We want our own vertical take-off fixed-wing drone: up and down like a helicopter, long flights on a wing. The buyers are suppliers of survey systems, who bolt their own sensors into it and sell the set on. Their sensor plates have four M5 holes on a 110 mm square and look down through an 80 mm opening; allow 6 kg. It also needs a small camera of its own that turns all the way round and sees from 20° above the horizon ahead to straight down. With only that camera aboard I want 3.5 hours in the air, cruising on about 700 W, and no more than 26 kg. Their chargers are for 44 V packs. We'd build about 100 a year.

Crews work from rough clearings, so keep it under 5 m across. Taken down for the road, it has to stand on a trailer bed 2.5 m wide and 2.6 m long. Taking it down and changing batteries must be done by hand, without tools. Fully loaded it should stand 3.8 g in flight and a touchdown at 2 m/s. It'll see drizzle, −10 to 40 °C, and hours parked in the sun. I also want one switch that kills every propeller while the radio stays alive, and nobody should have to reach past a propeller to get at it.

This is professional kit at a mid-to-upper price. Cost matters, but not ahead of flight time. Remember who we are: a small sheet-plastic and light-metal shop. Nobody here can lay up laminates, and a hundred a year won't pay for hard moulds.

---

**Hover and cruise want different propellers**

I size everything for 35 kg, because without laminates I expect to overshoot the mass target. Hover then needs 343 N. Cruise at 20 m/s with the camera alone should need about 20 N; 20 N × 20 m/s is 400 W of thrust power, which fits the 700 W that the brief allows from the packs. Even laden, hover asks for more than ten times the thrust of cruise, and that decides the layout.

Tilting the lift rotors forward would save motors. But a 26 × 8.5 inch propeller turning at 4,200 rpm in hover advances only 0.216 m × 70 = 15 m/s, so it could not pull at cruise speed without running past 5,500 rpm. It would also need a tilt mechanism in the load path of every take-off. So four fixed lift rotors hang under two booms, and two 19 × 12 inch pushers sit at the boom ends. The lift blades park along the booms in cruise.

Each lift rotor carries 87 N in the laden hover. That takes about 2.6 N m, or 46 A at 0.056 N m/A, against a motor rated at 2.8 N m and 50 A, with 4.5 N m at peak. Full thrust is about 150 N each, 1.7 times the weight in all. The rotors lean 8° outward. This costs 1% of lift, but the side force acts 610 mm ahead of or behind the balance point and gives 0.085 N m of yaw per newton of thrust, where rotor drag alone gives 0.03. I choose the turning directions so that the two add. Each pusher needs 0.62 N m in cruise, or 0.75 laden, against 1.0 rated.

**A wing that comes apart outside the booms**

The span is 4,350 mm and the area about 1.5 m², which means a lift coefficient of 0.93 at 20 m/s and 35 kg. Going to the full 5 m would trim induced drag by a newton or two, but it raises the spar's bending moment and makes the outer panels longer.

The obvious place for a hand joint is beside the fuselage. There, though, the boom's weight, the lift thrust and the motor current would all cross it. I put it at 1,115 mm from the middle, outboard of the booms at 690. The centre section is then 2,230 mm wide, which suits the trailer, and the only wiring across the joint is a small signal plug.

Bought carbon tubes carry the wing. The main spar is 38/35 mm. At 3.8 g half the lift is 650 N, centred about 0.79 m outside the fuselage mount: 515 N m over a section modulus of 1,510 mm³ gives 340 MPa, with no help counted from the rear spar or the booms' weight. At the joint a 34.9/33 joiner sees 295 N × 0.465 m = 137 N m, or 164 MPa. The joiners take bending and torsion, so the latch only stops the panel sliding off: a sprung stainless plate drops into a groove in a pin, and a button under the wing lifts it 2.3 mm. The tubes stay undrilled. A bench jig holds the main aluminium fittings by their screw holes while epoxy is injected through ports.

Each boom has a 30/27 tube inside. A front rotor at full thrust bends it with 150 N × 0.58 m = 87 N m, about 96 MPa. An inverted V-tail sloping at 28° joins the booms into a closed frame and needs only two moving surfaces. An aileron of about 0.05 m² at a cruise pressure of 245 Pa cannot ask for more than about 0.5 N m. Its 2.5 N m servo, on a 22 mm arm and a 34 mm horn, gives over 3 N m.

**Skins without a laminate**

I form ABS sheet in hollow tools, which are cheap enough for 100 a year and put the accurate face outside. Walls are 0.6 mm on wing, tail and booms, 0.8 on the hull and 1 on the hatches. Sheet that thin cannot stay flat alone. In the wing and tail it is bonded over routed foam cores whose 20 mm slots leave 2.5 mm webs, so the skin is held every 22.5 mm. A wet strip of glass tape still joins the skins at the leading edge; that is laminating, so a bonded ABS strip must replace it. In the hull, eleven plywood stringers, 2 × 14 mm, are halved into laser-cut bulkheads.

Awkward shapes at low numbers, such as wing tips, tail fittings and the camera housing, are sintered in PA12. The main fittings on the wing and boom tubes are milled or turned from 6061-T6.

**Landing with a camera under the nose**

Touchdown at 2 m/s brings ½ × 35 × 2² = 70 J, or 17.5 J a leg. Two spring bows of 5 mm 7075-T6 take it. At 12 to 15 N/mm a foot moves about 50 mm and pushes with 650 to 730 N. The camera ball stands about 150 mm off the ground and the pusher tips nearly 160, so both stay clear in a level touchdown. With the legs bent by those 50 mm, the pusher tips would strike at about 6° tail-down, so the pushers need parking sensors to stop their blades level. The bows are bent cold across the grain to an inside radius of 50 mm, ten times their thickness. I estimate 500 MPa between the mounts, right at the alloy's typical yield. 6061-T6, at 276 MPa, would take a set from about 1.1 m/s.

The camera has direct-drive pan and tilt motors of 0.06 N m. A 0.3 kg ball 5 mm out of balance needs 0.015. A slip ring lets it pan endlessly.

**Power, wiring and balance**

Two 44 V, 30 Ah packs hold 2,640 Wh and weigh 11.5 kg. They sit ahead of the wing to balance the tail and pushers. The payload hangs about 50 mm behind the intended balance point, midway between the lift rotors, so adding 6 kg moves the balance by less than 10 mm.

Laden hover draws 6.4 kW, or 145 A. Each pack has a 200 A plug and a 6 AWG pair to one power board, which fuses every motor controller on its own pair. Keyed connectors mate as the wing and booms are fitted. The stop switch, on a stem ahead of the nose, drives transistors in the controllers' common return; open, or with a broken lead, it leaves the drives dead and the avionics on. The stem is a 15/11 mm aluminium tube, bonded through the hull's nose and into a sintered frame behind it.

**Building and servicing it**

The hull first gets the stop switch on its stem. The floors, bulkheads and stringers become a chassis that is bonded into the hull. Legs and camera follow. The centre wing drops on four bushes and takes four M6 screws from above. Each boom hangs on four M4 screws. Each tail panel goes on with its pins already bolted in, these are bonded into the boom, and the apex then closes the tail as a keystone. With the apex and a panel's two bolts out, that panel slides off its pins and its boom can come off alone. The battery hatch has two thumb catches; the avionics hatch has one screw.

**Against the brief**

The larger packs, lift motors and bows called for below are not in the model yet: it still has the 30 Ah packs, the present lift motors and the narrow bows with their short shoes.

- Mass, 26 kg: missed. The specification keeps 25.85 kg as the goal, but I count 29.7 kg with the camera, before cables, glue and paint. Formed skins are the price of no laminating. Question for the buyer: will 33.5 kg or more do, about 32 finished plus 1.5 for larger packs, with larger motors and wider bows still to add?
- 3.5 hours at 700 W: missed, and the 700 W still to be tested. 2,640 / 700 is 3.8 hours before hovering, so 3.5 leaves no reserve; plan on 3. The other half hour takes 350 Wh, so at least 34 Ah packs, since their added weight takes cruise power too. With full payload I expect about 2.5.
- 6 kg payload: missed. 29.7 + 6 is 35.7 kg before cables, glue and paint, more than the 35 kg I size for, so the payload is held to what a weighed aircraft leaves below 35 kg, probably no more than 3 kg, or 1.5 with the larger packs, until flight tests of a strengthened aircraft allow more. Even at 35 kg the hover takes 93% of the motors' continuous current, which is thin on a hot day. For 6 kg, larger lift motors and a recalculated structure are needed: at 33.5 + 6 = 39.5 kg or more, hover takes at least 52 A. The bolt pattern, four 5.5 mm holes on a 110 mm square, and the 80 mm opening are met. A thermal sensor cannot see through glass, so the pane is bonded in a ring that comes off the tray with four screws; with it off, the sensor must stand drizzle itself.
- Camera: travel met, with endless pan and tilt from +30° to −110°. The fixed legs show in the view aft, and the stop switch's stem at the top of a wide view ahead.
- 44 V packs: met, with twelve cells in series.
- Under 5 m: met, 4.35 m. Trailer: met, 2.23 m wide and 2.34 m long from the stop switch to the spinners.
- Wings and batteries by hand: met. A button frees each panel, and thumb catches, straps and plugs free the packs.
- 3.8 g: not shown at full load, and to be tested. I estimate the hull's first buckle at 5.6 g with 35 kg. At 39.5 kg the main spar sees 340 × 39.5 / 35 = 384 MPa, to be checked against the tube's compressive strength.
- 2 m/s touchdown: missed. At 35 kg the estimated 500 MPa already passes the alloy's guaranteed yield of about 475, and a full 6 kg payload goes beyond that. The bows must be wider and their shoes longer, since the screws stand just outside the present width; the new width has to be worked out for one bow landing first, and drop-tested.
- Weather: to be tested. The hull is drained, not sealed. ABS grows more than carbon and plywood, so hot hull skins may ripple between stringers, and the skins will not last like a laminate. The stringers' spacing must be worked out for a hull in full sun, and the power board needs a coating.
- Stop switch: position met. Under the nose it would be some 220 mm behind the front edges of the discs, and a hand would go in between the two. On its stem it stands 30 mm ahead of those edges and about 440 mm clear of the nearest disc, so it is reached from ahead of both. The stem passes 12 mm under the battery hatch, which slides forward to come off. With the booms level the camera sees the switch 29° above the horizon, clear of its line of sight at 20° up. Function to be tested: the power board's fuses and transistors are not in the model yet, and as transistors tend to fail closed, a second break in series must be added.
- Cost: not costed. Parts and hours at 100 a year must be priced before release.

Two smaller worries remain. Both spinners have right-hand threads, so the left one relies on jamming against its lock nut and on thread-lock; a left-hand shaft, nut and spinner must replace them. And all six motors at peak draw 400 A, which the power board may only see briefly, so the autopilot must cap the total at what a heat test of the board allows; no cap is set yet.

design.py (build123d, millimetres) builds the pieces and their assembly, and ends with product, the parts list, where each made piece names the folder of its shop programs. Its other words: bodies: what moves as one, the first standing still; joins: how the copies of a body hold; joints: a tree, each at 0 in the pose drawn; stops: copies that meet at the end of a range; loops: pins that close a linkage; springs: their two ends; cables: drawn only; order: each copy with the way it comes from, and how far; show: about six seconds of the product at work; yearly: how many are made in a year; spec: the ratings, loads, sizes and flows of such a product; drives: what moves each axis; tools: tool points with their payload; balances: it walks, flies, swims or balances. Part 1 of 5:

FILE: design.py
import math
from bisect import bisect
from collections import namedtuple
from functools import cache
from itertools import accumulate

from build123d import *



CLEAR = {2: 2.4, 3: 3.4, 4: 4.5, 5: 5.5, 6: 6.6}  # ISO 273 clearance holes
LOCK_NUT, WASHER = (4, 7, 3.2, 5), (9, 4.3, 0.8)  # ISO 10511 and ISO 7089, M4

# ---- Wing and fuselage: x to the left tip, y aft, z up from the chord plane
WING_Z, INCIDENCE = 463, 3
HALF_SPAN, ROOT_X, JOINT_X, TIP_X = 2175, 320, 1115, 2015
# Edges as (y at x = 0, sweep); crown, belly and hinge as parts of the chord; the control surface's ends and its horn as x.
Panel = namedtuple("Panel", "lead trail crown belly hinge start end horn")
WING = Panel((-67, 0.05), (421, -0.072), 0.09, 0.05, 0.75, 1250, 1950, 1490)  # section and aileron
CREST = 0.32  # where a section is thickest
SKIN, SHELL, BOOM_WALL, HULL_WALL = 0.6, 1, 0.6, 0.8  # walls of flying surfaces, hatches, booms and hull
NOSE_DRAW, NOSE_ROUND = 0.78, (0.015, 0.045)  # share of its wall that a skin keeps round the leading edge, and the parts of the chord between which it regains it
SEAM, BOND = 0.08, 0.12  # half a glue line between two rims; glue line under a skin
NOSE_Y, STERN_Y = -727, 772
HULL_TRIM = 0.2  # taken off the hull's points, and off its rim under the wing
WAIST_X, WAIST_GAP, WAIST_SEAL = 180, 1, (6, 1.5)  # where the wing's underside parts from the hull; sponge tape in the gap
CHINE_LAND = {1: 0.4, -1: 0.1}  # height of the deck's and the hull's edge behind the wing
FRONT_SEAM, REAR_SEAM = -125, 428  # ends of the hatches
SEAL_D, SEAL_FLANGE, SEAL_SQUEEZE, SEAL_BED = 4, (1.5, 7), 0.85, 0.15  # sponge P-strip: how far the hatch and the hull press its bulb
GUTTERS, GUTTER_REACH, GUTTER_GAP, GUTTER_WALL, GUTTER_SEAL = ((FRONT_SEAM, 1, 150), (REAR_SEAM, -1, 140)), 14, 2.7, 1.4, 8  # seam, way under the wing and half width
HOOPS_Y, HOOP_DEPTH = (-415, -280, 560), 12
NOSE_DROOP, STERN_DROOP = (FRONT_SEAM, 0.17, 45), (450, 0.28, 50)  # where the chine starts to fall, its final slope, the length of its bend
FRONT_PLAN = ((0, NOSE_Y), (21, -715), (49, -672), (93, -580), (124, -480), (151, -335), (164, -200), (181, -122), (228, -70), (ROOT_X, -51))
REAR_PLAN = ((0, STERN_Y), (22, 760), (46, 718), (86, 636), (124, 535), (149, 470), (186, 424), (240, 405), (ROOT_X, 398))
BACK_LINE = ((NOSE_Y, -78), (-600, -30), (-450, 8), (-270, 34), (-70, 47), (100, 49), (300, 46), (450, 36), (560, 13), (660, -24), (STERN_Y, -60))
KEEL_LINE = ((NOSE_Y, -120), (-600, -182), (-450, -230), (-270, -252), (-70, -254), (100, -253), (300, -250), (450, -236), (600, -198), (STERN_Y, -108))
BILGE = (75, 235)  # the hull's side rises into the wing between these x
HUMP, HUMP_SIDE, HUMP_RISE, HUMP_FALL = 11, (45, 100), (370, 560), (555, 650)  # swell of the rear deck
# The raised panel on it: y, half width of its crown's blank, and height over the deck in the middle and at PANEL_SIDE.
PANEL_ROWS, PANEL_SIDE = ((380, 120, 1.2, 1.2), (430, 120, 2.8, 5.5), (480, 120, 4.5, 8.5), (530, 114, 7, 9.5), (575, 100, 12, 11), (610, 84, 18, 14)), 100
# Its flanks and its rear step rise between two outlines, on planes that slope with the deck: height, half width, length aft and radius of the rear corners.
PANEL_FRONT, PANEL_SLOPE, PANEL_OUTLINES = 394, 10, ((18, 113, 222, 104), (68, 85, 170, 76))
PANEL_WALL, PANEL_RIB_Y, PANEL_WINDOW, PANEL_WINDOW_Y = 1, 435, (130, 80, 20), 500
VENTS, VENT = [(side * x, y) for side in (1, -1) for x, y in ((72, 596), (64, 614), (56, 632))], (24, 6)  # air outlets

# ---- Catches of the battery hatch: x out of the hull's side, z up from the chine
CATCH_X, CATCH_TAIL, CATCH_HEAD = 128, (-15.5, 5.5), (10.5, 3.5)  # where it stands on the chine; height and radius of the lever's two ends
CATCH_FACE, CATCH_BACK = 2, (8.1, 8.8, 6.4)  # face of base and keeper; the lever's back at its tail, pivot and head
CATCH_PIVOT, CATCH_PIN, CATCH_SWING, CATCH_LUG, CATCH_HUB, CATCH_RIB = (4.4, -6.5), (2, 1.2, 8), 12, 4.2, 2.3, 3.5
CATCH_BASE_TOP = CATCH_PIVOT[1] + 3
CATCH_TOOTH, CATCH_RAMP = (4.4, 9), 30  # tip of the keeper's tooth, and the slope of its lead-in
CATCH_SPIGOT, CATCH_FLAT, CATCH_SEAT, KEEPER_PEG = (9.5, 6.5), 4.3, 7, (3.8, 10)  # the spring's seat in the lever; diameter and height of the keeper's peg

# ---- Wing tip: x, leading edge, trailing edge, rise
TIP_ROWS = ((2040, 38, 274, 0), (2065, 49, 274, 0), (2090, 69, 275, 2), (2112, 96, 278, 6), (2132, 131, 283, 12), (2150, 178, 289, 20), (2164, 232, 295, 28), (HALF_SPAN, 286, 300, 36))

# ---- Booms: y, half width, height above and depth below the axis, fullness above and below
BOOM_X, BOOM_Z = 690, 400
BOOM_NOSE, BOOM_END, BOOM_DRAFT = -622, 1405, 0.04
BOOM_VENTS_Y, BOOM_VENT_Z, BOOM_VENT_D = (827, 852, 877), -16, 8  # in both flanks, beside the rear controller
# A pointed nose, a ridged crown over a deep skirt, and a neck.
FRONT_POD = ((BOOM_NOSE, 11, 6, 25, 2, 2.6), (-578, 34, 21, 38, 1.9, 3.8), (-538, 50, 31, 44, 1.7, 4.6), (-520, 55, 35, 44, 1.6, 5), (-502, 53, 39, 41, 1.6, 5),
             (-465, 37, 42, 36, 1.8, 4.2), (-432, 25, 36, 34, 2.5, 3.5), (-405, 25, 34, 36, 3.2, 3.8))
# A diamond with square shoulders and a raised, flat crown, between two necks.
REAR_POD = ((610, 26, 32, 39, 4, 3.8), (632, 31, 32, 39, 5, 4.2), (684, 53, 37, 44, 7, 5), (697, 56, 38, 44, 7, 5), (710, 53, 37, 43, 7, 5), (772, 32, 31, 37, 5, 4.2), (800, 26, 30, 39, 4, 3.8))
BOOM_ROWS = (*FRONT_POD, (-370, 28, 37, 38, 3.5, 3.5), (-300, 28, 39, 37, 3.5, 3.5), (-190, 28, 39, 29, 3.5, 3.5), (10, 28, 33, 31, 3.5, 3.5), (420, 28, 33, 31, 3.5, 3.5),
             (510, 28, 34, 41, 3.5, 3.5), (570, 28, 34, 41, 3.5, 3.5), *REAR_POD, (835, 28, 30, 44, 3.5, 3.5), (910, 28, 30, 44, 3.5, 3.5),
             (1020, 28, 30, 35, 3.5, 3.5), (1280, 28, 30, 35, 3.5, 3.5), (1340, 30, 29, 33, 2.4, 2.4), (BOOM_END, 29, 29, 29, 2, 2))

# ---- Tail: x up the panel from the boom's axis
TAIL_SLOPE, APEX_RADIUS = 28, 90
TAIL = Panel((1100, 0.195), (1376, 0.04), 0.06, 0.06, 0.72, 105, 675, 190)  # section and ruddervator
TAIL_ROOT, TAIL_TOP = 48, 725
TAIL_SPAR_D, TAIL_SPAR_AT, TAIL_SPAR_X = 12, 0.28, (42, 722)  # carbon tube and its part of the chord
HEAD_END, HEAD_LUG, HEAD_SCREWS, HEAD_GRIP = 729, (749, (1268, 1324)), ((740, 1280), (740, 1312)), 5  # the apex lies on a lug of each panel
TONGUE, TIP_WALL = 35, 1  # how far feet, heads and tips reach into the skins, and their wall
FOOT_SCREW, APEX_SCREW, TIP_SCREW = (72, 1332), (702, 1366), (1997, 215)
TAIL_PINS_Y, TAIL_PLUG_Y, TAIL_PIN_D, TAIL_PIN_X = (1148, 1265), 1222, 10, (15.5, 54)
TAIL_BOLT_X, TAIL_BOLT_SEAT = 41, 8  # a bolt goes from the foot's underside into each pin
LIGHT_AT, LIGHT_R, LIGHT_Z = (2048, 48), 26, 3

# ---- Wing structure
MAIN_AT, REAR_AT, LOOM_AT = (100, 6.5), (215, 4.5), (157.5, 6)  # y and z of both spars and of the cable way
MAIN_D, MAIN_BORE, REAR_D, REAR_BORE, OUTER_SPAR_D, JOINER_BORE = 38, 35, 22, 20, 20, 33
SLIDE, PLAY, SEAT_PLAY = 0.1, 0.2, 0.3  # a joiner in its sleeve; a bonded tube in its hole; an unground tube in a metal fitting
GLUE_PORT, PORT_DEPTH = 3, 8  # the tubes stay undrilled: a bench jig holds each fitting by its screw holes, and epoxy is injected through its port
MAIN_JOINER_X, REAR_JOINER_X, OUTER_SPAR_X, BUSH_X, BUSH_L = (865, 1425), (965, 1245), (1305, 2012), (1310, 1410), 10
RIB_T, WEB_T, WEB_AHEAD = 3, 2, 14  # the rear web stands so far ahead of the hinge
ROOT_RIB_X, LATCH_RIB_X, JOINT_RIB_X = WAIST_X + (WAIST_GAP + RIB_T) / 2, JOINT_X - 5, JOINT_X + RIB_T / 2
CORE_SLOT, BACK_SLOT, CORE_WEB, CORE_BAY = 20, 16, 2.5, 240  # lightening slots, the foam between them, and their greatest length
CORE_NOSE, CORE_BACK, CORE_PLANK = 2.5, 0.93, 28  # a core starts so far behind the leading edge, and ends at that part of the chord; the lower ones' greatest depth
SPAR_WEBS, DUCT_D, DUCT_Z, SERVO_BAY = (12, 10, 8), 16, {1: 9, -1: -3}, (92, 70)  # foam left along main, rear and tail spar
BACK_CORE_Z, BACK_CORE_PLAN = 12, ((170, -106), (WAIST_X, -90), (WAIST_X, 350), (140, 409))
TAPE_T, TAPE_DEPTH, TAPE_LAP = 0.1, 0.56, 0.025  # glass tape round the cores' nose: its depth under the paint, and the part of the chord that it laps
ANTENNA_PLATE, ANTENNA_SEAT = (50, 30, 4), 3
SADDLE_X, SADDLE_T, SADDLE_RING, SADDLE_Z, SADDLE_BAR = 140, 12, 4, (-16, -3), 6
SHELF_T, BRACKET, BRACKET_T, BRACKET_REACH, BRACKET_HOLES = 2, (40, 20, 30), 3, 11.5, ((-12, 22), (12, 22))
PILOT_D, PILOT_H, PILOT_FLANGE = 9, 4, (12, 1.5)  # threaded bushes on which the saddles are set
BOOM_RIB_T, BOOM_RIB_Z, BOOM_RIB_RING, BOOM_INSERT = 10, (42.5, 55), 3, (6, 4, 8)
PLUG_D = 14
POWER_PLUG, POWER_SOCKET_H, POWER_NOSE, POWER_EAR, POWER_SEAT = (26, 48, 18), 30, (20, 42, 12), (45, 9, 3), 6.5  # the socket's ears bear so far behind its mouth

# ---- Wing latch
LATCH_AT, LATCH_TRAVEL, LATCH_PIN_D, LATCH_EARS = (45, 4), 2.3, 8, ((-16, 5), (16, 5))
LATCH_MIDDLE, BUTTON_D, SLIDER_TOP, LATCH_PLATE = -4.5, 7, 10, (14, 17, 2)
SPRING_D, SPRING_WIRE, SPRING_FITTED, SPRING_FREE, SPRING_COILS = 6, 0.6, 9, 13, 5

# ---- Control surfaces
END_GAP, HINGE_GAP, STRIP_T, STRIP_Y = 1.5, 1, 0.5, (-10, 7)
TUB_NOSE, TUB_RAKE, TUB_DRAFT = 8, 20, 5
HORN_R, HORN_T, HORN_TANG, ARM_R = 34, 3, (21, 46), 22
LINK_BUSH, LINK_FLANGE, LINK_EYE = (5, 3.06, 5), (8, 1), 4.6  # outside, bore and length: the screw clamps it, and the rod turns under its flange
SERVO, SERVO_AHEAD, SERVO_SHAFT_Y, SERVO_LUG_Y = (32, 35.5, 15), 62, 8.5, 21.5
COVER, COVER_X, COVER_SEAT, COVER_SCREWS = (52, 56, 2.5), -16, 2.6, (44, 48)

# ---- Drives
LIFT_Y, LIFT_LEAN = (-520, 700), 8
LIFT_PROP, PUSHER_PROP, PUSHER_ANGLE = (660, 216), (483, 305), 28  # diameter and pitch: 26 x 8.5 and 19 x 12 inch
LIFT_D, LIFT_H, LIFT_PCD, HUB_PCD, HUB_T = 88, 38, 35, 23, 12  # motor and hub
PUSHER_D, PUSHER_H, PUSHER_PCD, PUSHER_Y = 50, 64, 30, 1348
SPINNER_D, SPINNER_L, SPINNER_THREAD, SPINNER_GAP = 34, 32, 21, 0.8
PROP_WASHER, PROP_NUT, PROP_NUT_H, PROP_STUD = (16, 8.4, 1.6), (8, 13, 6.8), 9.2, 20  # under the spinner
# Part of the radius; chord and thickness as parts of the diameter.
BLADE_ROWS = ((0.045, 0.042, 0.014), (0.13, 0.058, 0.012), (0.24, 0.088, 0.01), (0.36, 0.096, 0.009), (0.5, 0.088, 0.008), (0.65, 0.074, 0.007), (0.8, 0.058, 0.006), (0.92, 0.043, 0.005), (1, 0.026, 0.003))

# ---- Inside the booms
TUBE_D, TUBE_BORE, TUBE_Y = 30, 27, (-579, 1338)
COLLAR, COLLAR_RING, COLLAR_SCREW_X = (46, 40, 10), 18, 19
WING_COLLARS_Y, MOTOR_COLLAR_Y, TAIL_COLLAR_T, TAIL_BOSS = (62, 242), 54, 16, (26, 14)
BOOM_SLEEVE_D, SPIGOT = 9, (6, 3)  # a boom sleeve has a spigot at each end
SEAM_STRIP, SEAM_STRIP_Y = (10, 0.5), (-565, 1305)
MOTOR_PLATE_T, FORMERS_Y = 3, (-150, 380, 1060)
ESC, ESC_Y, ESC_TOP, ESC_TAB_Y, ESC_TAB_Z = (36, 86, 17), (-345, 555, 880), -18, 48, -8
FAIRING, FAIRING_Y = (52, 300), 160
BUSH_D, PUSHER_BUSH_L, CUP_D, CUP_L, CUP_FLOOR, CUP_SCREW_Z, CUP_SCREW_TURNS = 40, 18, 44, 28, 4, -19, (45, 135)

# ---- Inside the fuselage
FLOOR_Z, DECK_Z, FLOOR_T = -165, -105, 3
GEAR_Y = (-280, 480)
KEELSON_X, KEELSON_T, KEELSON_H, KEELSON_TAB = 36, 4, 30, 14
TEE_NUT = (4, 2.8, 10, 1)  # barrel and flange: diameter and height of each
DRAINS = [(10, y) for y in (-592, -312, 62, 300, 512, 682)]  # at the lowest point of each bay
SUMP_AT, SUMP_D, SUMP_DEPTH = (0, -150, -254), 30, 3  # a dimple with a drain at the keel's lowest point
Frame = namedtuple("Frame", "y thick top sill opening")
CHIN_FRAME = Frame(-582, 7, FLOOR_Z - FLOOR_T, None, None)
NOSE_FRAME = Frame(-470, 3, -58, FLOOR_Z - FLOOR_T, (72, 88))
GEAR_FRAME = Frame(GEAR_Y[0], 6, -30, FLOOR_Z - FLOOR_T, (104, 128))
WING_SEAT = SADDLE_Z[0] - SHELF_T - BRACKET_T
MAIN_FRAME = Frame(MAIN_AT[0] - MAIN_D / 2 - SADDLE_RING - 3, 6, WING_SEAT, FLOOR_Z - FLOOR_T, (104, 112))
SPAR_FRAME = Frame(REAR_AT[0] + REAR_D / 2 + SADDLE_RING + 2, 4, WING_SEAT, DECK_Z - FLOOR_T, (104, 112))
AFT_FRAME = Frame(GEAR_Y[1], 6, -50, DECK_Z - FLOOR_T, (90, 108))
STERN_FRAME = Frame(671, 5, -58, None, None)
STEM_FRAME = Frame(-640, 5, -100, None, None)
STRINGER_T, STRINGER_DEPTH, LIMBER_D, LIMBERS_Y = 2, 14, 6, (62, 220, 300)  # water passes under a stringer at its lowest point in each bay
FLANK_Z, FLANK_PITCH, FLANK_LEAN, BELLY_X = -26, 38, 20, 60  # where the planes of the flank's stringers cross the middle, and their slope
Stringer = namedtuple("Stringer", "x z lean last")  # it runs from the gear bulkhead to the last one, square to the hull
STRINGERS = [Stringer(0, FLANK_Z - k * FLANK_PITCH, FLANK_LEAN, AFT_FRAME) for k in range(4)] + [Stringer(x, 0, 90, MAIN_FRAME) for x in (BELLY_X, 0)]
FLOOR_PLAN = ((40, -585), (70, -472), (103, -350), (103, MAIN_FRAME.y + MAIN_FRAME.thick / 2))
DECK_PLAN = ((100, SPAR_FRAME.y - 2), (100, 440), (36, STERN_FRAME.y - 2.6), (20, STERN_FRAME.y - 2.6), (20, STERN_FRAME.y + 3))
PACK, PACK_Y, STRAP_Y, STRAP = (84, 255, 125), -190, 108, (25, 1.5)
ANGLE, ANGLE_T, RAIL_L, RAIL_HOLES = 15, 1.5, 130, ((-45, 9), (45, 9))
PACK_SOCKET = (45, -365)
PAYLOAD_Y, PAYLOAD_HOLES, PAYLOAD_WINDOW, PAYLOAD_SOCKET_Z, PAYLOAD_LEAD = 153.5, (110, 110), 80, -150, (0, 620)
BAY, BAY_Z, BAY_SILL, BAY_SCREWS = (150, 146, 8), -254, -228, (136, 132)  # opening in the belly, with its corner radius
PANE_RING = (108, 4, 99)  # outside, height and the circle of its screws
BOARD, BOARD_Y, BOARD_HOLES, STANDOFF = (190, 110, 2.4), 293, (180, 100), 8
PACK_PADS, RETURN_Y, FEED_Y = {"minus": (4.5, -45), "plus": (4.5, -24)}, -14, -2  # where the leads are soldered in, on both sides
PACK_SLOT, LEAD_HOLE = 5.4, 4.4  # plated: one slot for the same pole of both packs, one hole for each controller's lead
BRANCHES_X = (44, 62, 80)  # front lift, rear lift and pusher
OUTLETS_X, OUTLET_Y, SENSE_AT, STOP_AT = (-54, -20, 14), 41, (33, 48.5), (-76, 48.5)  # plugs for the three regulators, the autopilot and the arming switch
Unit = namedtuple("Unit", "size places")  # a boxed module with an ear at each end; x, y, z and turn of each copy
REGULATOR = Unit((26, 46, 14), [(x, 386, DECK_Z, 0) for x in OUTLETS_X])
RECEIVER = Unit((46, 46, 14), [(62, 386, DECK_Z, 0)])
RADIO = Unit((64, 50, 20), [(0, 572, DECK_Z, 0)])
COMPASS = Unit((20, 22, 9), [(0, 645, DECK_Z, 90)])
AIRSPEED = Unit((20, 26, 12), [(40, -440, FLOOR_Z, 90)])
TRAY, TRAY_Y, TRAY_HOLES, AUTOPILOT, ISOLATOR, GEL_D = (100, 62, 2), 485, (88, 48), (66, 44, 24), (10, 12), 8
DECK_SCREW, SWITCH_AT, PITOT_Y = (0, 682), (-872, -115), -612  # the switch's y and z: ahead of the lift rotors' discs, and under the battery hatch
SWITCH_STEM = (15, 11, 240)  # the tube that carries it: outside, bore and length

# ---- Landing gear
BOW_T, BOW_SHOULDER, BOW_WIDTH, BOW_TIP, SPLAY = 5, 88, 52, 20, 30
BOW_RADIUS = 10 * BOW_T  # inside; the 7075-T6 plate is bent cold, across its grain
BOW_Z = (-256, -237)
SHOE, SHOE_CROWN, SHOE_SEAT, SHOE_FLANGE, SHOE_HOLES = (14, 76, 44), 20, 36, 3, ((-29, 52), (29, 52))  # a bow rocks on two crowned shoes
SHOE_X = KEELSON_X + (KEELSON_T + SHOE[0]) / 2
GEAR_HOLES, GEAR_EAR, GEAR_NUT_Z, GEAR_WASHER, FOOT_R = (2 * SHOE_X, 62), 12, 10, (10, 4.2, 2.5), 14  # the screws stand in ears, clear of the section that bends

# ---- Antennas and camera
RODS = ((49, 180, 11, 5), (305, 130, 10, 9))  # y, height, diameter at the foot and at the top
CAPS_Y, CAP_D, CAP_H = (-67, 370), 34, 13
BALL_AT, BALL_R, BALL_FLAT, BALL_SPLIT = (-541, -293), 46, 36, -18
FORK_X, FORK_D, BRIDGE_Z, NECK_D = (37.5, 56), 54, (48, 62), 58
TORQUER_D, TORQUER_H, TORQUER_PCD, CAP_PCD = 35, 20, 22, 46  # gimbal motors
TILT_RANGE, STOP_R, STOP_D, STOP_OVER = (-110, 30), 15.5, 6, 4  # the hard stops lie so many degrees past the range
IDLER_BEARING, IDLER_SEAT, IDLER_TIGHT = (10, 19, 5), (23, 7), 0.005  # 6800 bearing, on a k5 journal and in an M6 sleeve
GIMBAL_HOLES, NECK_SCREW_PCD = 64, 48
WINDOWS = ((10, 32), (-21, 18))  # height and diameter of the daylight and the thermal window
FACE_Y, FACE_SCREWS = -36, ((-24, -8), (24, -8))
CARRIER_X, CARRIER_Y, CARRIER_EAR, CARRIER_WALL, GYRO_Z = 19, 31, 2, (8, 10.5), -13.5


# ================================================================ Outer form

def ease(value, start, end):
    t = min(max((value - start) / (end - start), 0), 1)
    return t ** 3 * (10 - 15 * t + 6 * t * t)


def mix(a, b, part):
    return a + (b - a) * part


@cache
def batten(points, tangents=None):
    """A fair curve through the points, as a fine table."""
    curve = Edge.make_spline([Vector(*p) for p in points], tangents and [Vector(*t) for t in tangents], scale=False).geom_adaptor()
    fine = [curve.Value(mix(curve.FirstParameter(), curve.LastParameter(), k / 6000)) for k in range(6001)]
    return [p.X() for p in fine], [p.Y() for p in fine]


def read(table, at):
    along, values = table
    k = min(max(bisect(along, at), 1), len(along) - 1)
    return mix(values[k - 1], values[k], (at - along[k - 1]) / (along[k] - along[k - 1]))


def spline(points, ways=None):
    return Edge.make_spline([Vector(p) for p in points], ways, parameters=list(range(len(points))), scale=False)


def outline(*runs, patches=1):
    """A closed wire: a spline through each run of points, in so many lengths, and straight lines from run to run."""
    edges = []
    for run, following in zip(runs, runs[1:] + runs[:1]):
        if len(run) > 1:
            curve, step = spline(run).geom_adaptor(), (len(run) - 1) // patches
            ways = [Vector(curve.DN(k, 1)) for k in range(len(run))]
            edges += [spline(run[k:k + step + 1], [ways[k], ways[k + step]]) for k in range(0, len(run) - 1, step)]
        if (Vector(run[-1]) - Vector(following[0])).length > 1e-6:
            edges.append(Edge.make_line(run[-1], following[0]))
    return Wire(edges)


def cosine_steps(count):
    return [(1 - math.cos(math.pi * k / count)) / 2 for k in range(count + 1)]


def slab(x, y, z):
    return Solid.make_box(x[1] - x[0], y[1] - y[0], z[1] - z[0], Plane((x[0], y[0], z[0])))


def chord_y(panel, x, part):
    return mix(panel.lead[0] + panel.lead[1] * x, panel.trail[0] + panel.trail[1] * x, part)


def nose_curve(run, bluntness):
    """Height from 1 at the crest (run 0) to 0 at a round front edge (-1) or a creased rear one (1)."""
    square = max(1 - run * run, 0)
    return mix(square, math.sqrt(square) if run < 0 else (math.sqrt(square + 0.04) - 0.2) / (math.sqrt(1.04) - 0.2), bluntness)


def foil_curve(run):
    """The same for a wing section: run is -1 at the leading edge and 1 at the trailing edge."""
    return nose_curve(run, 0.9) if run < 0 else 1 - (math.hypot(run, 0.5) - 0.5) / (math.hypot(1, 0.5) - 0.5)


def crest_run(part):
    return (part - CREST) / (CREST if part < CREST else 1 - CREST)


def foil_height(panel, x, side):
    return (chord_y(panel, x, 1) - chord_y(panel, x, 0)) * (panel.crown if side > 0 else panel.belly)


def foil_point(panel, x, part, side, depth=0.0):
    """A point of the upper (side 1) or lower (-1) surface at that part of the chord, depth under the paint."""
    def at(s):
        return Vector(x, chord_y(panel, x, s), side * (SEAM + SKIN * s + foil_height(panel, x, side) * foil_curve(crest_run(s))))
    aft = (at(part + 1e-7) - at(part)).normalized()
    return at(part) + Vector(0, aft.Z, -aft.Y) * (side * depth)


def foil_spot(panel, x, y, side, depth=0.0):
    """The plane that touches the surface at x, y; its normal points outward."""
    part = (y - chord_y(panel, x, 0)) / (chord_y(panel, x, 1) - chord_y(panel, x, 0))
    here, aft, outboard = (foil_point(panel, x + dx, part + ds, side, depth) for dx, ds in ((0, 0), (0, 1e-4), (1, 0)))
    return Plane(here, x_dir=outboard - here, z_dir=(outboard - here).cross(aft - here) * side)


def foil_run(panel, x, side, depth=0.0, front=0.0, back=1.0):
    return [foil_point(panel, x, mix(math.sqrt(front), math.sqrt(back), k / 20) ** 2, side, depth) for k in range(21)]


def drawn(outer, inner):
    """A skin's inner line: the sheet is drawn thinner round the leading edge."""
    return [mix(p, q, mix(NOSE_DRAW, 1, ease((p.Y - outer[0].Y) / (outer[-1].Y - outer[0].Y), *NOSE_ROUND))) for p, q in zip(outer, inner)]


def panel_skin(panel, x0, x1, side):
    def section(x):
        outer = foil_run(panel, x, side)
        return outline(outer, drawn(outer, foil_run(panel, x, side, SKIN))[::-1], patches=4)
    return Solid.make_loft([section(x0 + SEAM), section(x1 - SEAM)], True)


def foil_section(panel, x, depth=0.0, front=0.0, back=1.0):
    return outline(foil_run(panel, x, 1, depth, front, back), foil_run(panel, x, -1, depth, front, back)[::-1])


def panel_room(panel, x0, x1, depth=SKIN + BOND, front=0.0, back=0.9):
    return Solid.make_loft([foil_section(panel, x, depth, front, back) for x in (x0, x1)], True)


def chine_z(y):
    start, slope, bend = NOSE_DROOP if y < 0 else STERN_DROOP
    return -slope * (math.hypot(max(abs(y) - abs(start), 0), bend) - bend)


def plan_ends(x):
    """Front and rear edge of the blended fuselage and wing, seen from above."""
    x = abs(x)
    if x >= ROOT_X:
        return chord_y(WING, x, 0), chord_y(WING, x, 1)
    return read(batten(FRONT_PLAN, ((1, 0), (1, WING.lead[1]))), x), read(batten(REAR_PLAN, ((1, 0), (1, WING.trail[1]))), x)


def body_z(x, y, side):
    """Height of the back (side 1) or belly (-1): the fuselage's profile, fading into the wing's section."""
    x, (front, back) = abs(x), plan_ends(x)
    crest = chord_y(WING, math.hypot(x, 60 * (1 - ease(x, 0, 200))), CREST)
    run = (y - crest) / (crest - front if y < crest else back - crest)
    inside = min(max(y, NOSE_Y + 0.01), STERN_Y - 0.01)
    middle = (inside - crest) / (crest - NOSE_Y if y < crest else STERN_Y - crest)
    tips = math.sqrt(math.tanh((inside - NOSE_Y) / 40)) * math.tanh((STERN_Y - inside) / 14)
    line, blunt, fade = (BACK_LINE, 0.4, ease(x, 0, 280)) if side > 0 else (KEEL_LINE, 0.6, ease(x, *BILGE))
    fuselage = side * (read(batten(line), y) - chine_z(y)) * tips * nose_curve(run, blunt) / nose_curve(middle, blunt)
    if side > 0:
        fuselage += HUMP * ease(y, *HUMP_RISE) * (1 - ease(y, *HUMP_FALL)) * (1 - ease(x, *HUMP_SIDE)) * (1 - ease(run, 0.88, 1))
    wing = foil_height(WING, x, side) * foil_curve(run)
    edge = mix(CHINE_LAND[side], SKIN, ease(x, 190, 270)) * (y - front) / (back - front)
    return chine_z(y) + side * (SEAM + edge + mix(fuselage, wing, fade))


def body_point(x, y, side):
    """A point of the back or belly, and the outward normal there."""
    def at(u, turn):
        v = mix(*plan_ends(u), turn * turn)
        return Vector(u, v, body_z(u, v, side))
    front, back = plan_ends(x)
    turn = math.sqrt(min(max((y - front) / (back - front), 0), 1))
    across = at(x + 0.3, turn) - at(x - 0.3, turn)
    along = at(x, min(turn + 2e-4, 1)) - at(x, max(turn - 2e-4, 0))
    return at(x, turn), across.cross(along).normalized() * side


def under_body(x, y, side, depth):
    """The point that lies depth under the back or belly, at the same x."""
    p, n = body_point(x, y, side)
    return p - Vector(0, n.Y, n.Z) * depth / (1 - n.X ** 2)


def body_section(x, side, depth, front, back):
    return [under_body(x, mix(*plan_ends(x), mix(math.sqrt(front), math.sqrt(back), k / 20) ** 2), side, depth) for k in range(21)]


def body_spot(x, y, side):
    point, normal = body_point(x, y, side)
    return Plane(point, x_dir=Vector(0, 1, 0).cross(normal) * side, z_dir=normal)


@cache
def plan_run(end):
    """x against the length along the front (0) or rear (1) edge."""
    xs = [k / 10 for k in range(10 * ROOT_X + 1)]
    ys = [plan_ends(x)[end] for x in xs]
    return [0, *accumulate(math.hypot(0.1, b - a) for a, b in zip(ys, ys[1:]))], xs


def body_run(station, side, depth=0.0):
    """A line from the front edge to the rear one, depth under the paint. Its ends are spread smoothly along the edges."""
    u = abs(station)
    ends = [read(plan_run(k), u + (plan_run(k)[0][-1] - ROOT_X) * ease(u, 0, ROOT_X - 20)) if u < ROOT_X else u for k in (0, 1)]

    def at(s):
        x = math.copysign(mix(ends[0], u, ease(s, 0, 0.5)) if s < 0.5 else mix(u, ends[1], ease(s, 0.5, 1)), station)
        point, normal = body_point(x, mix(plan_ends(ends[0])[0], plan_ends(ends[1])[1], s), side)
        p = point - normal * depth
        return Vector(x if u >= ROOT_X else p.X, p.Y, p.Z)

    last, beyond = 0.9, 1.0
    for _ in range(16):
        p = at((last + beyond) / 2)
        if side * (p.Z - chine_z(p.Y)) >= SEAM:
            last = (last + beyond) / 2
        else:
            beyond = (last + beyond) / 2
    steps = cosine_steps(44)[:41]
    return [at(beyond * s / steps[-1]) for s in steps]


def body_stations(reach, count=26):
    """Where the sections stand: close together in the fuselage, ever further apart along the wing."""
    half = [ROOT_X * k / count for k in range(count + 1)]
    if reach > ROOT_X:
        half += [ROOT_X + (reach - ROOT_X) * (1.22 ** k - 1) / (1.22 ** 13 - 1) for k in range(1, 14)]
    return [-x for x in half[:0:-1]] + half


@cache
def body_skin(side, reach, wall):
    def section(x):
        outer, inner = body_run(x, side), body_run(x, side, wall)
        heel = Vector(outer[-1].X, outer[-1].Y, chine_z(outer[-1].Y) + side * SEAM)
        return outline(outer, [heel], (drawn(outer, inner) if reach > ROOT_X else inner)[::-1], patches=8)
    return Solid.make_loft([section(x) for x in body_stations(reach)])


def boom_row(y):
    """Half width, height, depth and both fullnesses at y, on curves that never overshoot the rows."""
    def slope(k, i):
        rates = [(b[i] - a[i]) / (b[0] - a[0]) for a, b in zip(BOOM_ROWS[max(k - 1, 0):], BOOM_ROWS[max(k, 1):k + 2])]
        return 2 * rates[0] * rates[-1] / (rates[0] + rates[-1]) if rates[0] * rates[-1] > 0 else 0
    k = min(max(bisect([row[0] for row in BOOM_ROWS], y), 1), len(BOOM_ROWS) - 1)
    a, b = BOOM_ROWS[k - 1], BOOM_ROWS[k]
    step = b[0] - a[0]
    t = (y - a[0]) / step
    row = [mix(a[i], b[i], t * t * (3 - 2 * t)) + step * t * (1 - t) * mix(slope(k - 1, i), -slope(k, i), t) for i in range(1, len(a))]
    dome = math.sqrt(math.tanh((y - BOOM_NOSE) / 16))
    return [size * dome for size in row[:3]] + row[3:]


def boom_half(y, side):
    """Half width, height and fullness of the top (side 1) or the keel (-1)."""
    half, top, bottom, above, below = boom_row(y)
    return (half, top, above) if side > 0 else (half, bottom, below)


def boom_run(y, side, depth=0.0, flat=True):
    """Half a section of the boom from rim to rim, depth under the paint."""
    def at(v, turn):
        half, high, n = boom_half(v, side)
        c, s = math.cos(turn), math.sin(turn)
        reach = (abs(c) ** n + abs(s) ** n) ** (-1 / n)
        return Vector(half * c * reach * (1 - BOOM_DRAFT * s * reach), v, side * (SEAM + high * s * reach))
    points = []
    for turn in (math.pi * k / 16 for k in range(17)):
        normal = (at(y + 0.02, turn) - at(y - 0.02, turn)).cross(at(y, turn + 0.01) - at(y, turn - 0.01)).normalized() * side
        p = at(y, turn) - normal * depth
        points.append(Vector(p.X, p.Y, side * max(side * p.Z, SEAM)))
    return [Vector(p.X, y + depth * (y < BOOM_NOSE + 1), p.Z) for p in points] if flat else points


@cache
def boom_stations():
    """Where the sections stand: twice as close in the pods."""
    nose = [BOOM_NOSE + d for d in (0.2, 1.5, 4.5, 10, 18, 28, 38, 49, 60)]
    count = 2 * round((BOOM_END - nose[-1]) / 21)
    steps = {k: mix(nose[-1], BOOM_END, k / count) for k in range(1, count + 1)}
    return nose + [y for k, y in steps.items() if k % 2 == 0 or any(pod[0][0] - 30 < y < pod[-1][0] + 30 for pod in (FRONT_POD, REAR_POD))]


@cache
def boom_skin(side):
    nose, *ys = boom_stations()
    first, middle = boom_run(nose, side), Vector(0, nose, side * SEAM)
    sections = [outline(boom_run(y, side), boom_run(y, side, BOOM_WALL, y == ys[-1])[::-1]) for y in ys]
    return Solid.make_loft([outline(first, [mix(middle, p, 0.1) for p in first[::-1]]), *sections])


def boom_body(y0, y1, grow):
    """A length of the boom as a solid, for the pieces that are bedded on it."""
    def ring(y):
        upper, lower = boom_run(y, 1, -grow), boom_run(y, -1, -grow)
        return Wire([Edge.make_spline(lower[8:0:-1] + upper + lower[15:8:-1], periodic=True, parameters=list(range(33)))])
    return Solid.make_loft([ring(mix(y0, y1, k / 14)) for k in range(15)])


def tip_section(x, lead, trail, rise, depth=0.0):
    """Where the tip curls up, a section cuts its wall aslant."""
    panel, slant = WING._replace(lead=(lead, 0), trail=(trail, 0)), 1 + rise / TIP_ROWS[-1][3]
    return foil_section(panel, x, depth * slant, *((0.04, 0.9) if depth else (0, 1))).moved(Pos(0, 0, rise))


@cache
def tip_body(depth=0.0):
    x = TIP_X + (-1 if depth else SEAM)
    rows = [(x, chord_y(WING, x, 0), chord_y(WING, x, 1), 0), *(TIP_ROWS[:6] if depth else TIP_ROWS)]
    return Solid.make_loft([tip_section(*row, depth) for row in rows])


def apex_body(depth=0.0):
    """The bend between the two tail panels."""
    span = (0.03, 0.84) if depth else (0, 1)
    bend_x = BOOM_X / math.cos(math.radians(TAIL_SLOPE)) - APEX_RADIUS * math.tan(math.radians(TAIL_SLOPE))
    right = [foil_section(TAIL, TAIL_TOP + (-1 if depth else SEAM), depth, *span).moved(TAILS[-1])]
    for k in range(1, 5):
        x = bend_x + APEX_RADIUS * math.radians(TAIL_SLOPE) * (k / 4 - k * k / 32)
        swing = Pos(bend_x, 0, -APEX_RADIUS) * Rot(0, TAIL_SLOPE * k / 4, 0) * Pos(-x, 0, APEX_RADIUS)
        right.append(foil_section(TAIL, x, depth, *span).moved(TAILS[-1] * swing))
    return Solid.make_loft(right + [w.mirror(Plane.YZ) for w in right[-2::-1]])


# ================================================================ Places

def handed(side, x=0.0, y=0.0, z=0.0, about_x=0.0, about_y=0.0, about_z=0.0):
    """A place on the left (side 1), or its mirror image on the right (-1)."""
    return Location((side * x, y, z), (about_x, side * about_y, side * about_z))


def reflected(plane, side):
    """A plane as a place, or its mirror image."""
    o, x, z = plane.origin, plane.x_dir, plane.z_dir
    return Plane((side * o.X, o.Y, o.Z), x_dir=(x.X, side * x.Y, side * x.Z), z_dir=(side * z.X, z.Y, z.Z)).location


def point(place, *xyz):
    return (place * Pos(*xyz)).position


def way(place, x=0.0, y=0.0, z=0.0):
    return (point(place, x, y, z) - place.position).normalized()


def corners(across, along):
    return [(i * across / 2, j * along / 2) for i in (1, -1) for j in (-1, 1)]


def circle_of(diameter, count, first=0.0):
    turns = [math.radians(first + 360 * k / count) for k in range(count)]
    return [(diameter / 2 * math.cos(t), diameter / 2 * math.sin(t)) for t in turns]


SIDES = (1, -1)
OVER = Rot(180, 0, 0)
BODY = Location((0, 0, WING_Z), (-INCIDENCE, 0, 0))
BOOMS = {s: handed(s, BOOM_X, 0, BOOM_Z) for s in SIDES}
ON_BOOM = {s: handed(s, about_y=TAIL_SLOPE) for s in SIDES}
TAILS = {s: BOOMS[s] * ON_BOOM[s] for s in SIDES}
GIMBAL = BODY * Pos(0, *BALL_AT)


def spanwise(side, x, y, z):
    """In the wing, with z pointing to the tip."""
    return BODY * handed(side, x, y, z, about_y=90)


def up_tail(side, x, y):
    """On a boom, with z pointing up its tail panel."""
    return ON_BOOM[side] * handed(-side, x, y, about_y=90)


def rib_place(frame, x, thick=RIB_T):
    return frame * Plane.YZ.offset(x - thick / 2).location


def frame_place(frame):
    return BODY * Plane.XZ.offset(-frame.y - frame.thick / 2).location


def crosswise(y, thick):
    return Plane.XZ.offset(-y - thick / 2).location


def tail_spar_plane(x):
    a, b = (Vector(u, chord_y(TAIL, u, TAIL_SPAR_AT)) for u in (x, x + 1))
    return Plane(a, x_dir=(0, 0, 1), z_dir=b - a)


Control = namedtuple("Control", "hinge length servo horn_x web")


@cache
def control(panel):
    """Hinge plane (the control surface's upper face), its length, the servo's seat, the horn's place and the rear web's plane."""
    a, b = (foil_point(panel, x, panel.hinge, 1) for x in (panel.start, panel.end))
    axis = (b - a).normalized()
    hinge = Plane(a, x_dir=axis, z_dir=axis.cross(foil_point(panel, (panel.start + panel.end) / 2, 1, 1) - a))
    under = foil_spot(panel, panel.horn, chord_y(panel, panel.horn, panel.hinge) - SERVO_AHEAD, -1)
    servo = Plane(under.origin, x_dir=axis, z_dir=axis * under.z_dir.dot(axis) - under.z_dir)
    web = Plane((a.X, a.Y - WEB_AHEAD, 0), x_dir=(axis.X, axis.Y, 0), z_dir=(axis.Y, -axis.X, 0))
    return Control(hinge, (b - a).length, servo, (under.origin - a).dot(axis), web)


Linkage = namedtuple("Linkage", "hand frame hinge seat cover shaft arm_end horn horn_end rod")


def linkage(panel, frame, hand):
    c = control(panel)
    hinge, seat = frame * reflected(c.hinge, hand), frame * reflected(c.servo, hand)
    shaft = seat * Pos(0, SERVO_SHAFT_Y, COVER_SEAT + SERVO[2] / 2)
    horn = hinge * handed(hand, c.horn_x)
    arm_end, horn_end = shaft * Pos(0, 0, -ARM_R), horn * Pos(0, 0, -HORN_R)
    rod = Plane(point(arm_end, hand * 2.5, 0, 0), x_dir=way(seat, 1), z_dir=horn_end.position - arm_end.position).location
    return Linkage(hand, frame, hinge, seat, seat * Rot(0, 0, 90 - 90 * hand), shaft, arm_end, horn, horn_end, rod)


AILERONS = [linkage(WING, BODY, s) for s in SIDES]
RUDDERVATORS = [linkage(TAIL, TAILS[s], -s) for s in SIDES]
LINKAGES = AILERONS + RUDDERVATORS
LATCHES = [BODY * Location((s * (LATCH_RIB_X - RIB_T / 2), *LATCH_AT), (0, 0, 90 - 90 * s)) for s in SIDES]
PODS = [BOOMS[s] * handed(s, y=y, about_y=LIFT_LEAN) for s in SIDES for y in LIFT_Y]
LIFTS = [pod * Pos(0, 0, -COLLAR[1] / 2 - MOTOR_PLATE_T) * OVER for pod in PODS]
PUSHER_ON_BOOM = Location((0, PUSHER_Y, 0), (-90, 0, 0))
PUSHERS = [BOOMS[s] * PUSHER_ON_BOOM for s in SIDES]
CUP_SCREWS = [Rot(0, 0, turn) * Location((CUP_D / 2, 0, CUP_SCREW_Z), (0, 90, 0)) for turn in CUP_SCREW_TURNS]
ESCS = [BOOMS[s] * Pos(0, y, ESC_TOP) for s in SIDES for y in ESC_Y]
BOOM_BOLTS = [(x, y) for y in WING_COLLARS_Y for x in (COLLAR_SCREW_X, -COLLAR_SCREW_X)]
GEARS = [BODY * Pos(0, y, z) for y, z in zip(GEAR_Y, BOW_Z)]
SHOES = [gear * Rot(0, 0, 90 - 90 * s) * Pos(SHOE_X) for gear in GEARS for s in SIDES]
BRACKETS = [Pos(s * SADDLE_X, frame.y + aft * (frame.thick / 2 + BRACKET_T), WING_SEAT + BRACKET_T) * Rot(180, 0, 90 - 90 * aft) for frame, aft in ((MAIN_FRAME, 1), (SPAR_FRAME, -1)) for s in SIDES]
WING_SCREWS_Y = [point(bracket, 0, BRACKET_REACH, 0).Y for bracket in BRACKETS[::2]]
WING_SCREWS = [(s * SADDLE_X, y) for y in WING_SCREWS_Y for s in SIDES]
WING_CAPS = [body_spot(x, y, 1).location for x, y in WING_SCREWS]
BOOM_MOUTH, ROOT_MOUTH = BOOM_RIB_Z[0] - POWER_SEAT, SADDLE_Z[0] + POWER_SEAT
POWER_JOINTS = [BOOMS[s] * Pos(0, LOOM_AT[0], BOOM_MOUTH) for s in SIDES] + [BODY * Location((s * SADDLE_X, LOOM_AT[0], ROOT_MOUTH), (180, 0, 90)) for s in SIDES]
POWER_HOLES = [(s * COLLAR_SCREW_X, 0) for s in SIDES]
PACK_SOCKETS = [Location((s * PACK_SOCKET[0], PACK_SOCKET[1], FLOOR_Z), (0, 0, 90)) for s in SIDES]
RAILS = [Pos(0, PACK_Y, FLOOR_Z) * Rot(0, 0, turn) * Pos(0, reach + 1) for turn, reach in ((0, PACK[1] / 2), (90, PACK[0]), (180, PACK[1] / 2), (270, PACK[0]))]
HATCH_SCREW = body_spot(*DECK_SCREW, 1).location
ROD_SEATS = [body_spot(0, rod[0], 1).location for rod in RODS]
CAP_SEATS = [body_spot(0, y, 1).location for y in CAPS_Y]
SWITCH_SEAT = Location((0, *SWITCH_AT), (90, 0, 0))
PITOT_SEAT = body_spot(0, PITOT_Y, -1).location
EAR_T = 2
NECK_TOP = FLOOR_Z + ISOLATOR[1] - BALL_AT[1]
PAN_MOTOR = Pos(0, 0, BRIDGE_Z[1] + TORQUER_H) * OVER
TILT_MOTOR = Location((FORK_X[1], 0, 0), (0, -90, 0))
FORK_CAPS = [handed(s, FORK_X[1], about_y=90) for s in SIDES]


def ears(*units):
    return [Location((x, y, z), (0, 0, turn)) * Pos(0, end * (unit.size[1] / 2 + 5)) for unit in units for x, y, z, turn in unit.places for end in (-1, 1)]


# Holes for M3 in the floor and in the deck, each on the upper face.
SOCKET_EARS = [place * Pos(x) for place in PACK_SOCKETS for x in (-19, 19)]
EARS = SOCKET_EARS + ears(AIRSPEED, REGULATOR, RECEIVER, RADIO, COMPASS)
RAIL_BOLTS = [rail * Pos(*hole) for rail in RAILS for hole in RAIL_HOLES]
ISOLATORS = [Pos(x, BALL_AT[0] + y, FLOOR_Z) for x, y in corners(GIMBAL_HOLES, GIMBAL_HOLES)] + [Pos(x, TRAY_Y + y, DECK_Z) for x, y in corners(*TRAY_HOLES)]
STANDOFFS = [Pos(x, BOARD_Y + y, DECK_Z) for x, y in corners(*BOARD_HOLES)]
FLOOR_BOLTS = EARS + RAIL_BOLTS + ISOLATORS + STANDOFFS

def chine_plane(x):
    """On the nose's chine and square to it, with x pointing out of the hull."""
    here, aft = (Vector(u, plan_ends(u)[0], chine_z(plan_ends(u)[0])) for u in (x, x + 0.1))
    out = (aft - here).cross(Vector(0, 0, 1))
    return Plane(here, x_dir=out, z_dir=out.cross(aft - here))


CATCHES = [reflected(chine_plane(CATCH_X), s) * Rot(0, 0, 90 - 90 * s) for s in SIDES]


@cache
def catch_bed(z):
    """x of the hull's or the hatch's paint, so far above the chine at a catch."""
    side, inside, outside = math.copysign(1, z), -20, 2
    for _ in range(20):
        x = (inside + outside) / 2
        p = point(CATCHES[0], x, 0, z)
        inside, outside = (x, outside) if p.Y > plan_ends(p.X)[0] and side * (body_z(p.X, p.Y, side) - p.Z) > 0 else (inside, x)
    return inside


def catch_spot(z):
    """On that paint, with z pointing out of it."""
    return Plane((catch_bed(z), 0, z), x_dir=(0, 1, 0), z_dir=(1, 0, catch_bed(z - 0.5) - catch_bed(z + 0.5))).location


SPIGOT_AXIS, PEG_AXIS, PIVOT_AXIS = Location((0, 0, CATCH_TAIL[0]), (0, 90, 0)), catch_spot(KEEPER_PEG[1]), Location((CATCH_PIVOT[0], 0, CATCH_PIVOT[1]), (-90, 0, 0))


def leg_length(gear):
    """From the bow's shoulder to the centre of its foot, so that the foot stands on the ground."""
    shoulder = point(GEARS[gear], 0, 0, -BOW_T / 2).Z
    return (shoulder - FOOT_R) / math.cos(math.radians(INCIDENCE)) / math.cos(math.radians(SPLAY))


def leg_end(gear, side):
    return handed(side, BOW_SHOULDER, 0, -BOW_T / 2, about_y=-SPLAY) * Pos(0, 0, -leg_length(gear))


# ================================================================ Features

CUT, KEEP = Mode.SUBTRACT, Mode.INTERSECT


def boss(d, z0, z1, at=((0, 0),), mode=Mode.ADD):
    """A round boss from z0 to z1 at each of the places."""
    places = [p if isinstance(p, Location) else Pos(*p) for p in at]
    with Locations(*[p * Pos(0, 0, (z0 + z1) / 2) for p in places]):
        Cylinder(d / 2, z1 - z0, mode=mode)


def bore(d, z0, z1, at=((0, 0),)):
    boss(d, z0, z1, at, CUT)


def counterdrill(d, depth, at):
    """Holes opened out from z = 0 with a twist drill, whose cone is their floor."""
    bore(d, 0, depth, at)
    with Locations(*[p * Pos(0, 0, depth) for p in at]):
        Cone(d / 2, 0, 0.3 * d, align=(Align.CENTER, Align.CENTER, Align.MIN), mode=CUT)


def block(x, y, z, mode=Mode.ADD):
    with Locations((sum(x) / 2, sum(y) / 2, sum(z) / 2)):
        Box(abs(x[1] - x[0]), abs(y[1] - y[0]), abs(z[1] - z[0]), mode=mode)


def holes(d, at):
    with Locations(*at):
        Circle(d / 2, mode=CUT)


def wide(size):
    return -size / 2, size / 2


def length_of(span):
    return span[1] - span[0]


def plate(sketch, thick):
    with BuildPart() as part:
        extrude(sketch, thick, dir=(0, 0, 1))
    return part.part


def turned(profile):
    """Revolved about z from (radius, z) corners."""
    with BuildPart() as part:
        with BuildSketch(Plane.XZ):
            Polygon(*profile, align=None)
        revolve(axis=Axis.Z)
    return part.part


def make_tube(d, inside, length):
    with BuildPart() as tube:
        boss(d, 0, length)
        bore(inside, 0, length)
    return tube.part


def bush_profile(d, inside, length, edge=0.5):
    return (inside / 2, 0), (d / 2 - edge, 0), (d / 2, edge), (d / 2, length - edge), (d / 2 - edge, length), (inside / 2, length)


ALONG_X, ALONG_Y = Rot(0, 90, 0), Rot(-90, 0, 0)


# ================================================================ Fuselage

def hull_windows():
    with BuildSketch() as windows:
        with Locations((0, BALL_AT[0])):
            Circle(NECK_D / 2 + 4)  # the gap round the gimbal is the air inlet
        with Locations(*[(s * SHOE_X, y) for y in GEAR_Y for s in SIDES]):
            RectangleRounded(SHOE[0] + 3, SHOE[1] + 3, 5.5)
        with Locations((0, PAYLOAD_Y)):
            RectangleRounded(BAY[0] + 2 * BOND, BAY[1] + 2 * BOND, BAY[2] + BOND)
    return windows.sketch


def sump(wall=0):
    return Pos(SUMP_AT) * turned(((0, wall), (0, wall - SUMP_DEPTH), (SUMP_D / 2, wall)))


HULL_HOLES = [(6.1, PITOT_SEAT), (3, Location(SUMP_AT, (180, 0, 0)))] + [(3, body_spot(s * x, y, -1).location) for x, y in DRAINS for s in SIDES]
HULL_HOLES += [(CATCH_SPIGOT[0] + SEAT_PLAY, catch * SPIGOT_AXIS) for catch in CATCHES]
KEEPER_HOLES = [(KEEPER_PEG[0] + PLAY, catch * PEG_AXIS) for catch in CATCHES]


def make_hull():
    """Bonded to every bulkhead and stringer, and to a cheek along each side of the wing's seat"""
    with BuildPart() as hull:
        add(body_skin(-1, ROOT_X, HULL_WALL))
        block(wide(2 * WAIST_X - WAIST_GAP), (NOSE_Y + HULL_TRIM, STERN_Y - HULL_TRIM), (-300, -HULL_TRIM), KEEP)
        add(sump())
        add(sump(HULL_WALL), mode=CUT)
        extrude(hull_windows(), -300, mode=CUT)
        bore(SWITCH_STEM[0] + PLAY, -SWITCH_STEM[2], 0, [SWITCH_SEAT])
        for d, place in HULL_HOLES:
            bore(d, -5, 5, [place])
    return hull.part


def make_battery_hatch():
    with BuildPart() as hatch:
        add(body_skin(1, ROOT_X, SHELL))
        block(wide(800), (NOSE_Y - 10, FRONT_SEAM - SEAM), wide(400), KEEP)
        for d, place in KEEPER_HOLES:
            bore(d, -5, 5, [place])
    return hatch.part


def deck_windows():
    with BuildSketch() as windows:
        with Locations(*VENTS):
            SlotOverall(*VENT)
        with Locations((0, PANEL_WINDOW_Y)):
            RectangleRounded(*PANEL_WINDOW)
    return windows.sketch


def make_avionics_hatch():
    with BuildPart() as hatch:
        add(body_skin(1, ROOT_X, SHELL))
        block(wide(800), (REAR_SEAM + SEAM, STERN_Y + 10), wide(400), KEEP)
        extrude(deck_windows(), 100, both=True, mode=CUT)
        bore(CLEAR[4], -5, 5, [HATCH_SCREW])
    return hatch.part


def deck_blank(top):
    """All that lies under the surface top(x, y) on the rear deck."""
    def section(y):
        half = read(batten(tuple(row[:2] for row in PANEL_ROWS)), y)
        return outline([(x, y, top(x, y)) for x in (half * k / 12 for k in range(-12, 13))], [(half, y, -60)], [(-half, y, -60)])
    return Solid.make_loft([section(mix(PANEL_ROWS[0][0], PANEL_ROWS[-1][0], k / 16)) for k in range(17)])


def panel_body(depth=0.0):
    """The raised panel as a solid, or what lies depth under its paint."""
    def crown(x, y):
        middle, side = (body_z(at, y, 1) + read(batten(tuple((row[0], row[k]) for row in PANEL_ROWS)), y) for at, k in ((0, 2), (PANEL_SIDE, 3)))
        return mix(middle, side, (x / PANEL_SIDE) ** 2) - depth
    slope = Plane(Location((0, PANEL_FRONT, 0), (-PANEL_SLOPE, 0, 0)))
    with BuildPart() as body:
        for height, half, length, corner in PANEL_OUTLINES:
            with BuildSketch(slope.offset(height)):
                RectangleRounded(2 * half - 3 * depth, 2 * length - 3 * depth, corner - 1.5 * depth)
        loft(ruled=True)
        add(deck_blank(crown), mode=KEEP)
    return body.part


def make_deck_panel():
    """Bonded over the hatch's window, above the autopilot; its front lip covers the seam. A piece of its own"""
    outer, room = panel_body(), panel_body(PANEL_WALL)
    with BuildPart() as panel:
        add(outer)
        block(wide(300), (PANEL_FRONT, STERN_Y), wide(200), KEEP)
        add(deck_blank(lambda x, y: body_z(x, y, 1) + 2 * BOND), mode=CUT)
        add(room.cut(slab(wide(300), (PANEL_RIB_Y - 1, PANEL_RIB_Y + 1), wide(200))), mode=CUT)
    return panel.part


def along_seam(gutter, profile):
    """A profile of (way under the wing, depth under the paint), swept across the back at a hatch's end."""
    seam, inward, reach = gutter
    with BuildPart() as part:
        add(Solid.make_loft([outline(*[[under_body(x, seam + inward * y, 1, depth)] for y, depth in profile]) for x in range(-reach, reach + 1, 10)]))
    return part.part


def hatch_tongue(gutter):
    """A ribbed strip bonded under a hatch's edge. It hooks under the wing's skin, and leads rain off to the hull's sides"""
    bed, floor, wall, step, heel = SHELL + 2 * BOND, SKIN + GUTTER_GAP, GUTTER_WALL, -3, -18
    return along_seam(gutter, ((heel, bed), (step, bed), (step, floor), (GUTTER_REACH, floor), (GUTTER_REACH, floor + wall), (step - wall, floor + wall),
                               (step - wall, bed + wall), (heel + wall, bed + wall), (heel + wall, 9), (heel, 9)))


def make_gutter_seal(gutter):
    """Sponge tape 4 thick, as it sits: the wing's skin squeezes it by a third"""
    floor, edge = SKIN + GUTTER_GAP, GUTTER_REACH - 3
    return along_seam(gutter, ((edge - GUTTER_SEAL, 2 * BOND), (edge, 2 * BOND), (edge, floor), (edge - GUTTER_SEAL, floor)))


def hatch_hoop(y):
    """Keeps a hatch's section, so that its rim presses the seal"""
    reach = max(x for x in range(WAIST_X) if plan_ends(x)[0] < y < plan_ends(x)[1] and body_z(x, y, 1) > chine_z(y) + HOOP_DEPTH)
    upper = [frame_edge(reach * k / 20, y, 1, SHELL, RIB_T) for k in range(-20, 21)]
    with BuildSketch() as face:
        add(Face(outline([(x * (1 - HOOP_DEPTH / reach), z - HOOP_DEPTH) for x, z in upper], upper[::-1])))
    return plate(face.sketch, RIB_T)


def make_front_hoop():
    return hatch_hoop(HOOPS_Y[0])


def make_middle_hoop():
    return hatch_hoop(HOOPS_Y[1])


def make_rear_hoop():
    return hatch_hoop(HOOPS_Y[2])


def make_front_tongue():
    return hatch_tongue(GUTTERS[0])


def make_rear_tongue():
    return hatch_tongue(GUTTERS[1])


POST_TOP = -SHELL - 0.15


def make_rear_hatch_post():
    """Bonded to the stern bulkhead; its insert takes the hatch screw"""
    foot, frame = point(HATCH_SCREW, 0, 0, -13), STERN_FRAME
    with BuildPart() as post:
        boss(10, -14, POST_TOP, [HATCH_SCREW])
        block((foot.X - 7, foot.X + 7), (frame.y + frame.thick / 2 + 0.1, foot.Y + 7), (frame.top - 18, foot.Z + 2))
        bore(5, POST_TOP - 9, 0, [HATCH_SCREW])
    return post.part


def seal_section(edge, inward):
    """A bulb that the hatch presses, on a flange that is bonded inside the hull's rim."""
    hatch, hull = (body_skin(side, ROOT_X, wall).shell() for side, wall in ((1, SHELL), (-1, HULL_WALL)))
    r, (thick, depth), up = SEAL_D / 2, SEAL_FLANGE, Vector(0, 0, 1)
    centre = edge + inward * SEAL_D + up * (chine_z(edge.Y) - 1)
    for _ in range(2):
        feet = [skin.closest_points(centre)[0] for skin in (hatch, hull)]
        for foot, normal, sunk in [(foot, (centre - foot).normalized(), sunk) for foot, sunk in zip(feet, (SEAL_SQUEEZE, SEAL_BED))] * 8:
            centre += normal * (r - sunk - (centre - foot).dot(normal))
    across = Plane(centre, x_dir=-inward, z_dir=up.cross(inward))
    high, low = (across.to_local_coords(hull.closest_points(centre + (inward / 2 - up) * drop)[0]) for drop in (r + 1, depth))
    lean = math.atan2(high.X - low.X, high.Y - low.Y)
    wall = min(high.X * math.cos(lean) - high.Y * math.sin(lean), 0.95 * r)
    section = across.location * Rot(0, 0, -math.degrees(lean))
    outer, inner = ((x, -math.sqrt(r * r - x * x)) for x in (wall, wall - thick))
    return [point(section, *corner) for corner in (outer, (0, r), inner, (wall - thick, -depth), (wall, -depth))]


def make_hatch_seal(end):
    """Keeps spray out along the front (0) or rear (1) chine; the hull is ventilated and drained"""
    edge = [Vector(x, plan_ends(x)[end]) for x in (read(plan_run(end), s) for s in range(0, 700, 14))]
    edge = [p for p in edge if p.X < WAIST_X + 5]
    edge.insert(0, Vector(-edge[1].X, edge[1].Y))
    half = [seal_section(p, (b - a).normalized().cross(Vector(0, 0, 2 * end - 1))) for a, p, b in zip(edge, edge[1:], edge[2:])]
    sections = [[Vector(-p.X, p.Y, p.Z) for p in section] for section in half[:0:-1]] + half
    with BuildPart() as seal:
        add(Solid.make_loft([Wire([Edge.make_three_point_arc(*p[:3]), *[Edge.make_line(p[k], p[(k + 1) % 5]) for k in (2, 3, 4)]]) for p in sections]))
    return seal.part


def frame_edge(x, y, side, wall, thick):
    """x and z of a cross frame's square edge under the back or belly, less the glue line."""
    p, n = body_point(x, y, side)
    inset = (wall + max(BOND, 0.06 + abs(n.Y) * thick / 2)) / (1 - n.Y ** 2)
    return p.X - n.X * inset, p.Z - n.Z * inset


CHEEK_X = WAIST_X - (WAIST_GAP + RIB_T) / 2


def hull_contour(frame):
    reach = 0
    while reach < WAIST_X and plan_ends(reach + 1)[0] < frame.y < plan_ends(reach + 1)[1] and body_z(reach + 0.5, frame.y, -1) < frame.top - 4:
        reach += 0.5
    points = [frame_edge(reach * math.sin(k * math.pi / 48) / math.sin(20 * math.pi / 48), frame.y, -1, HULL_WALL, frame.thick) for k in range(-20, 21)]
    return outline(points, [(points[-1][0], frame.top)], [(points[0][0], frame.top)])
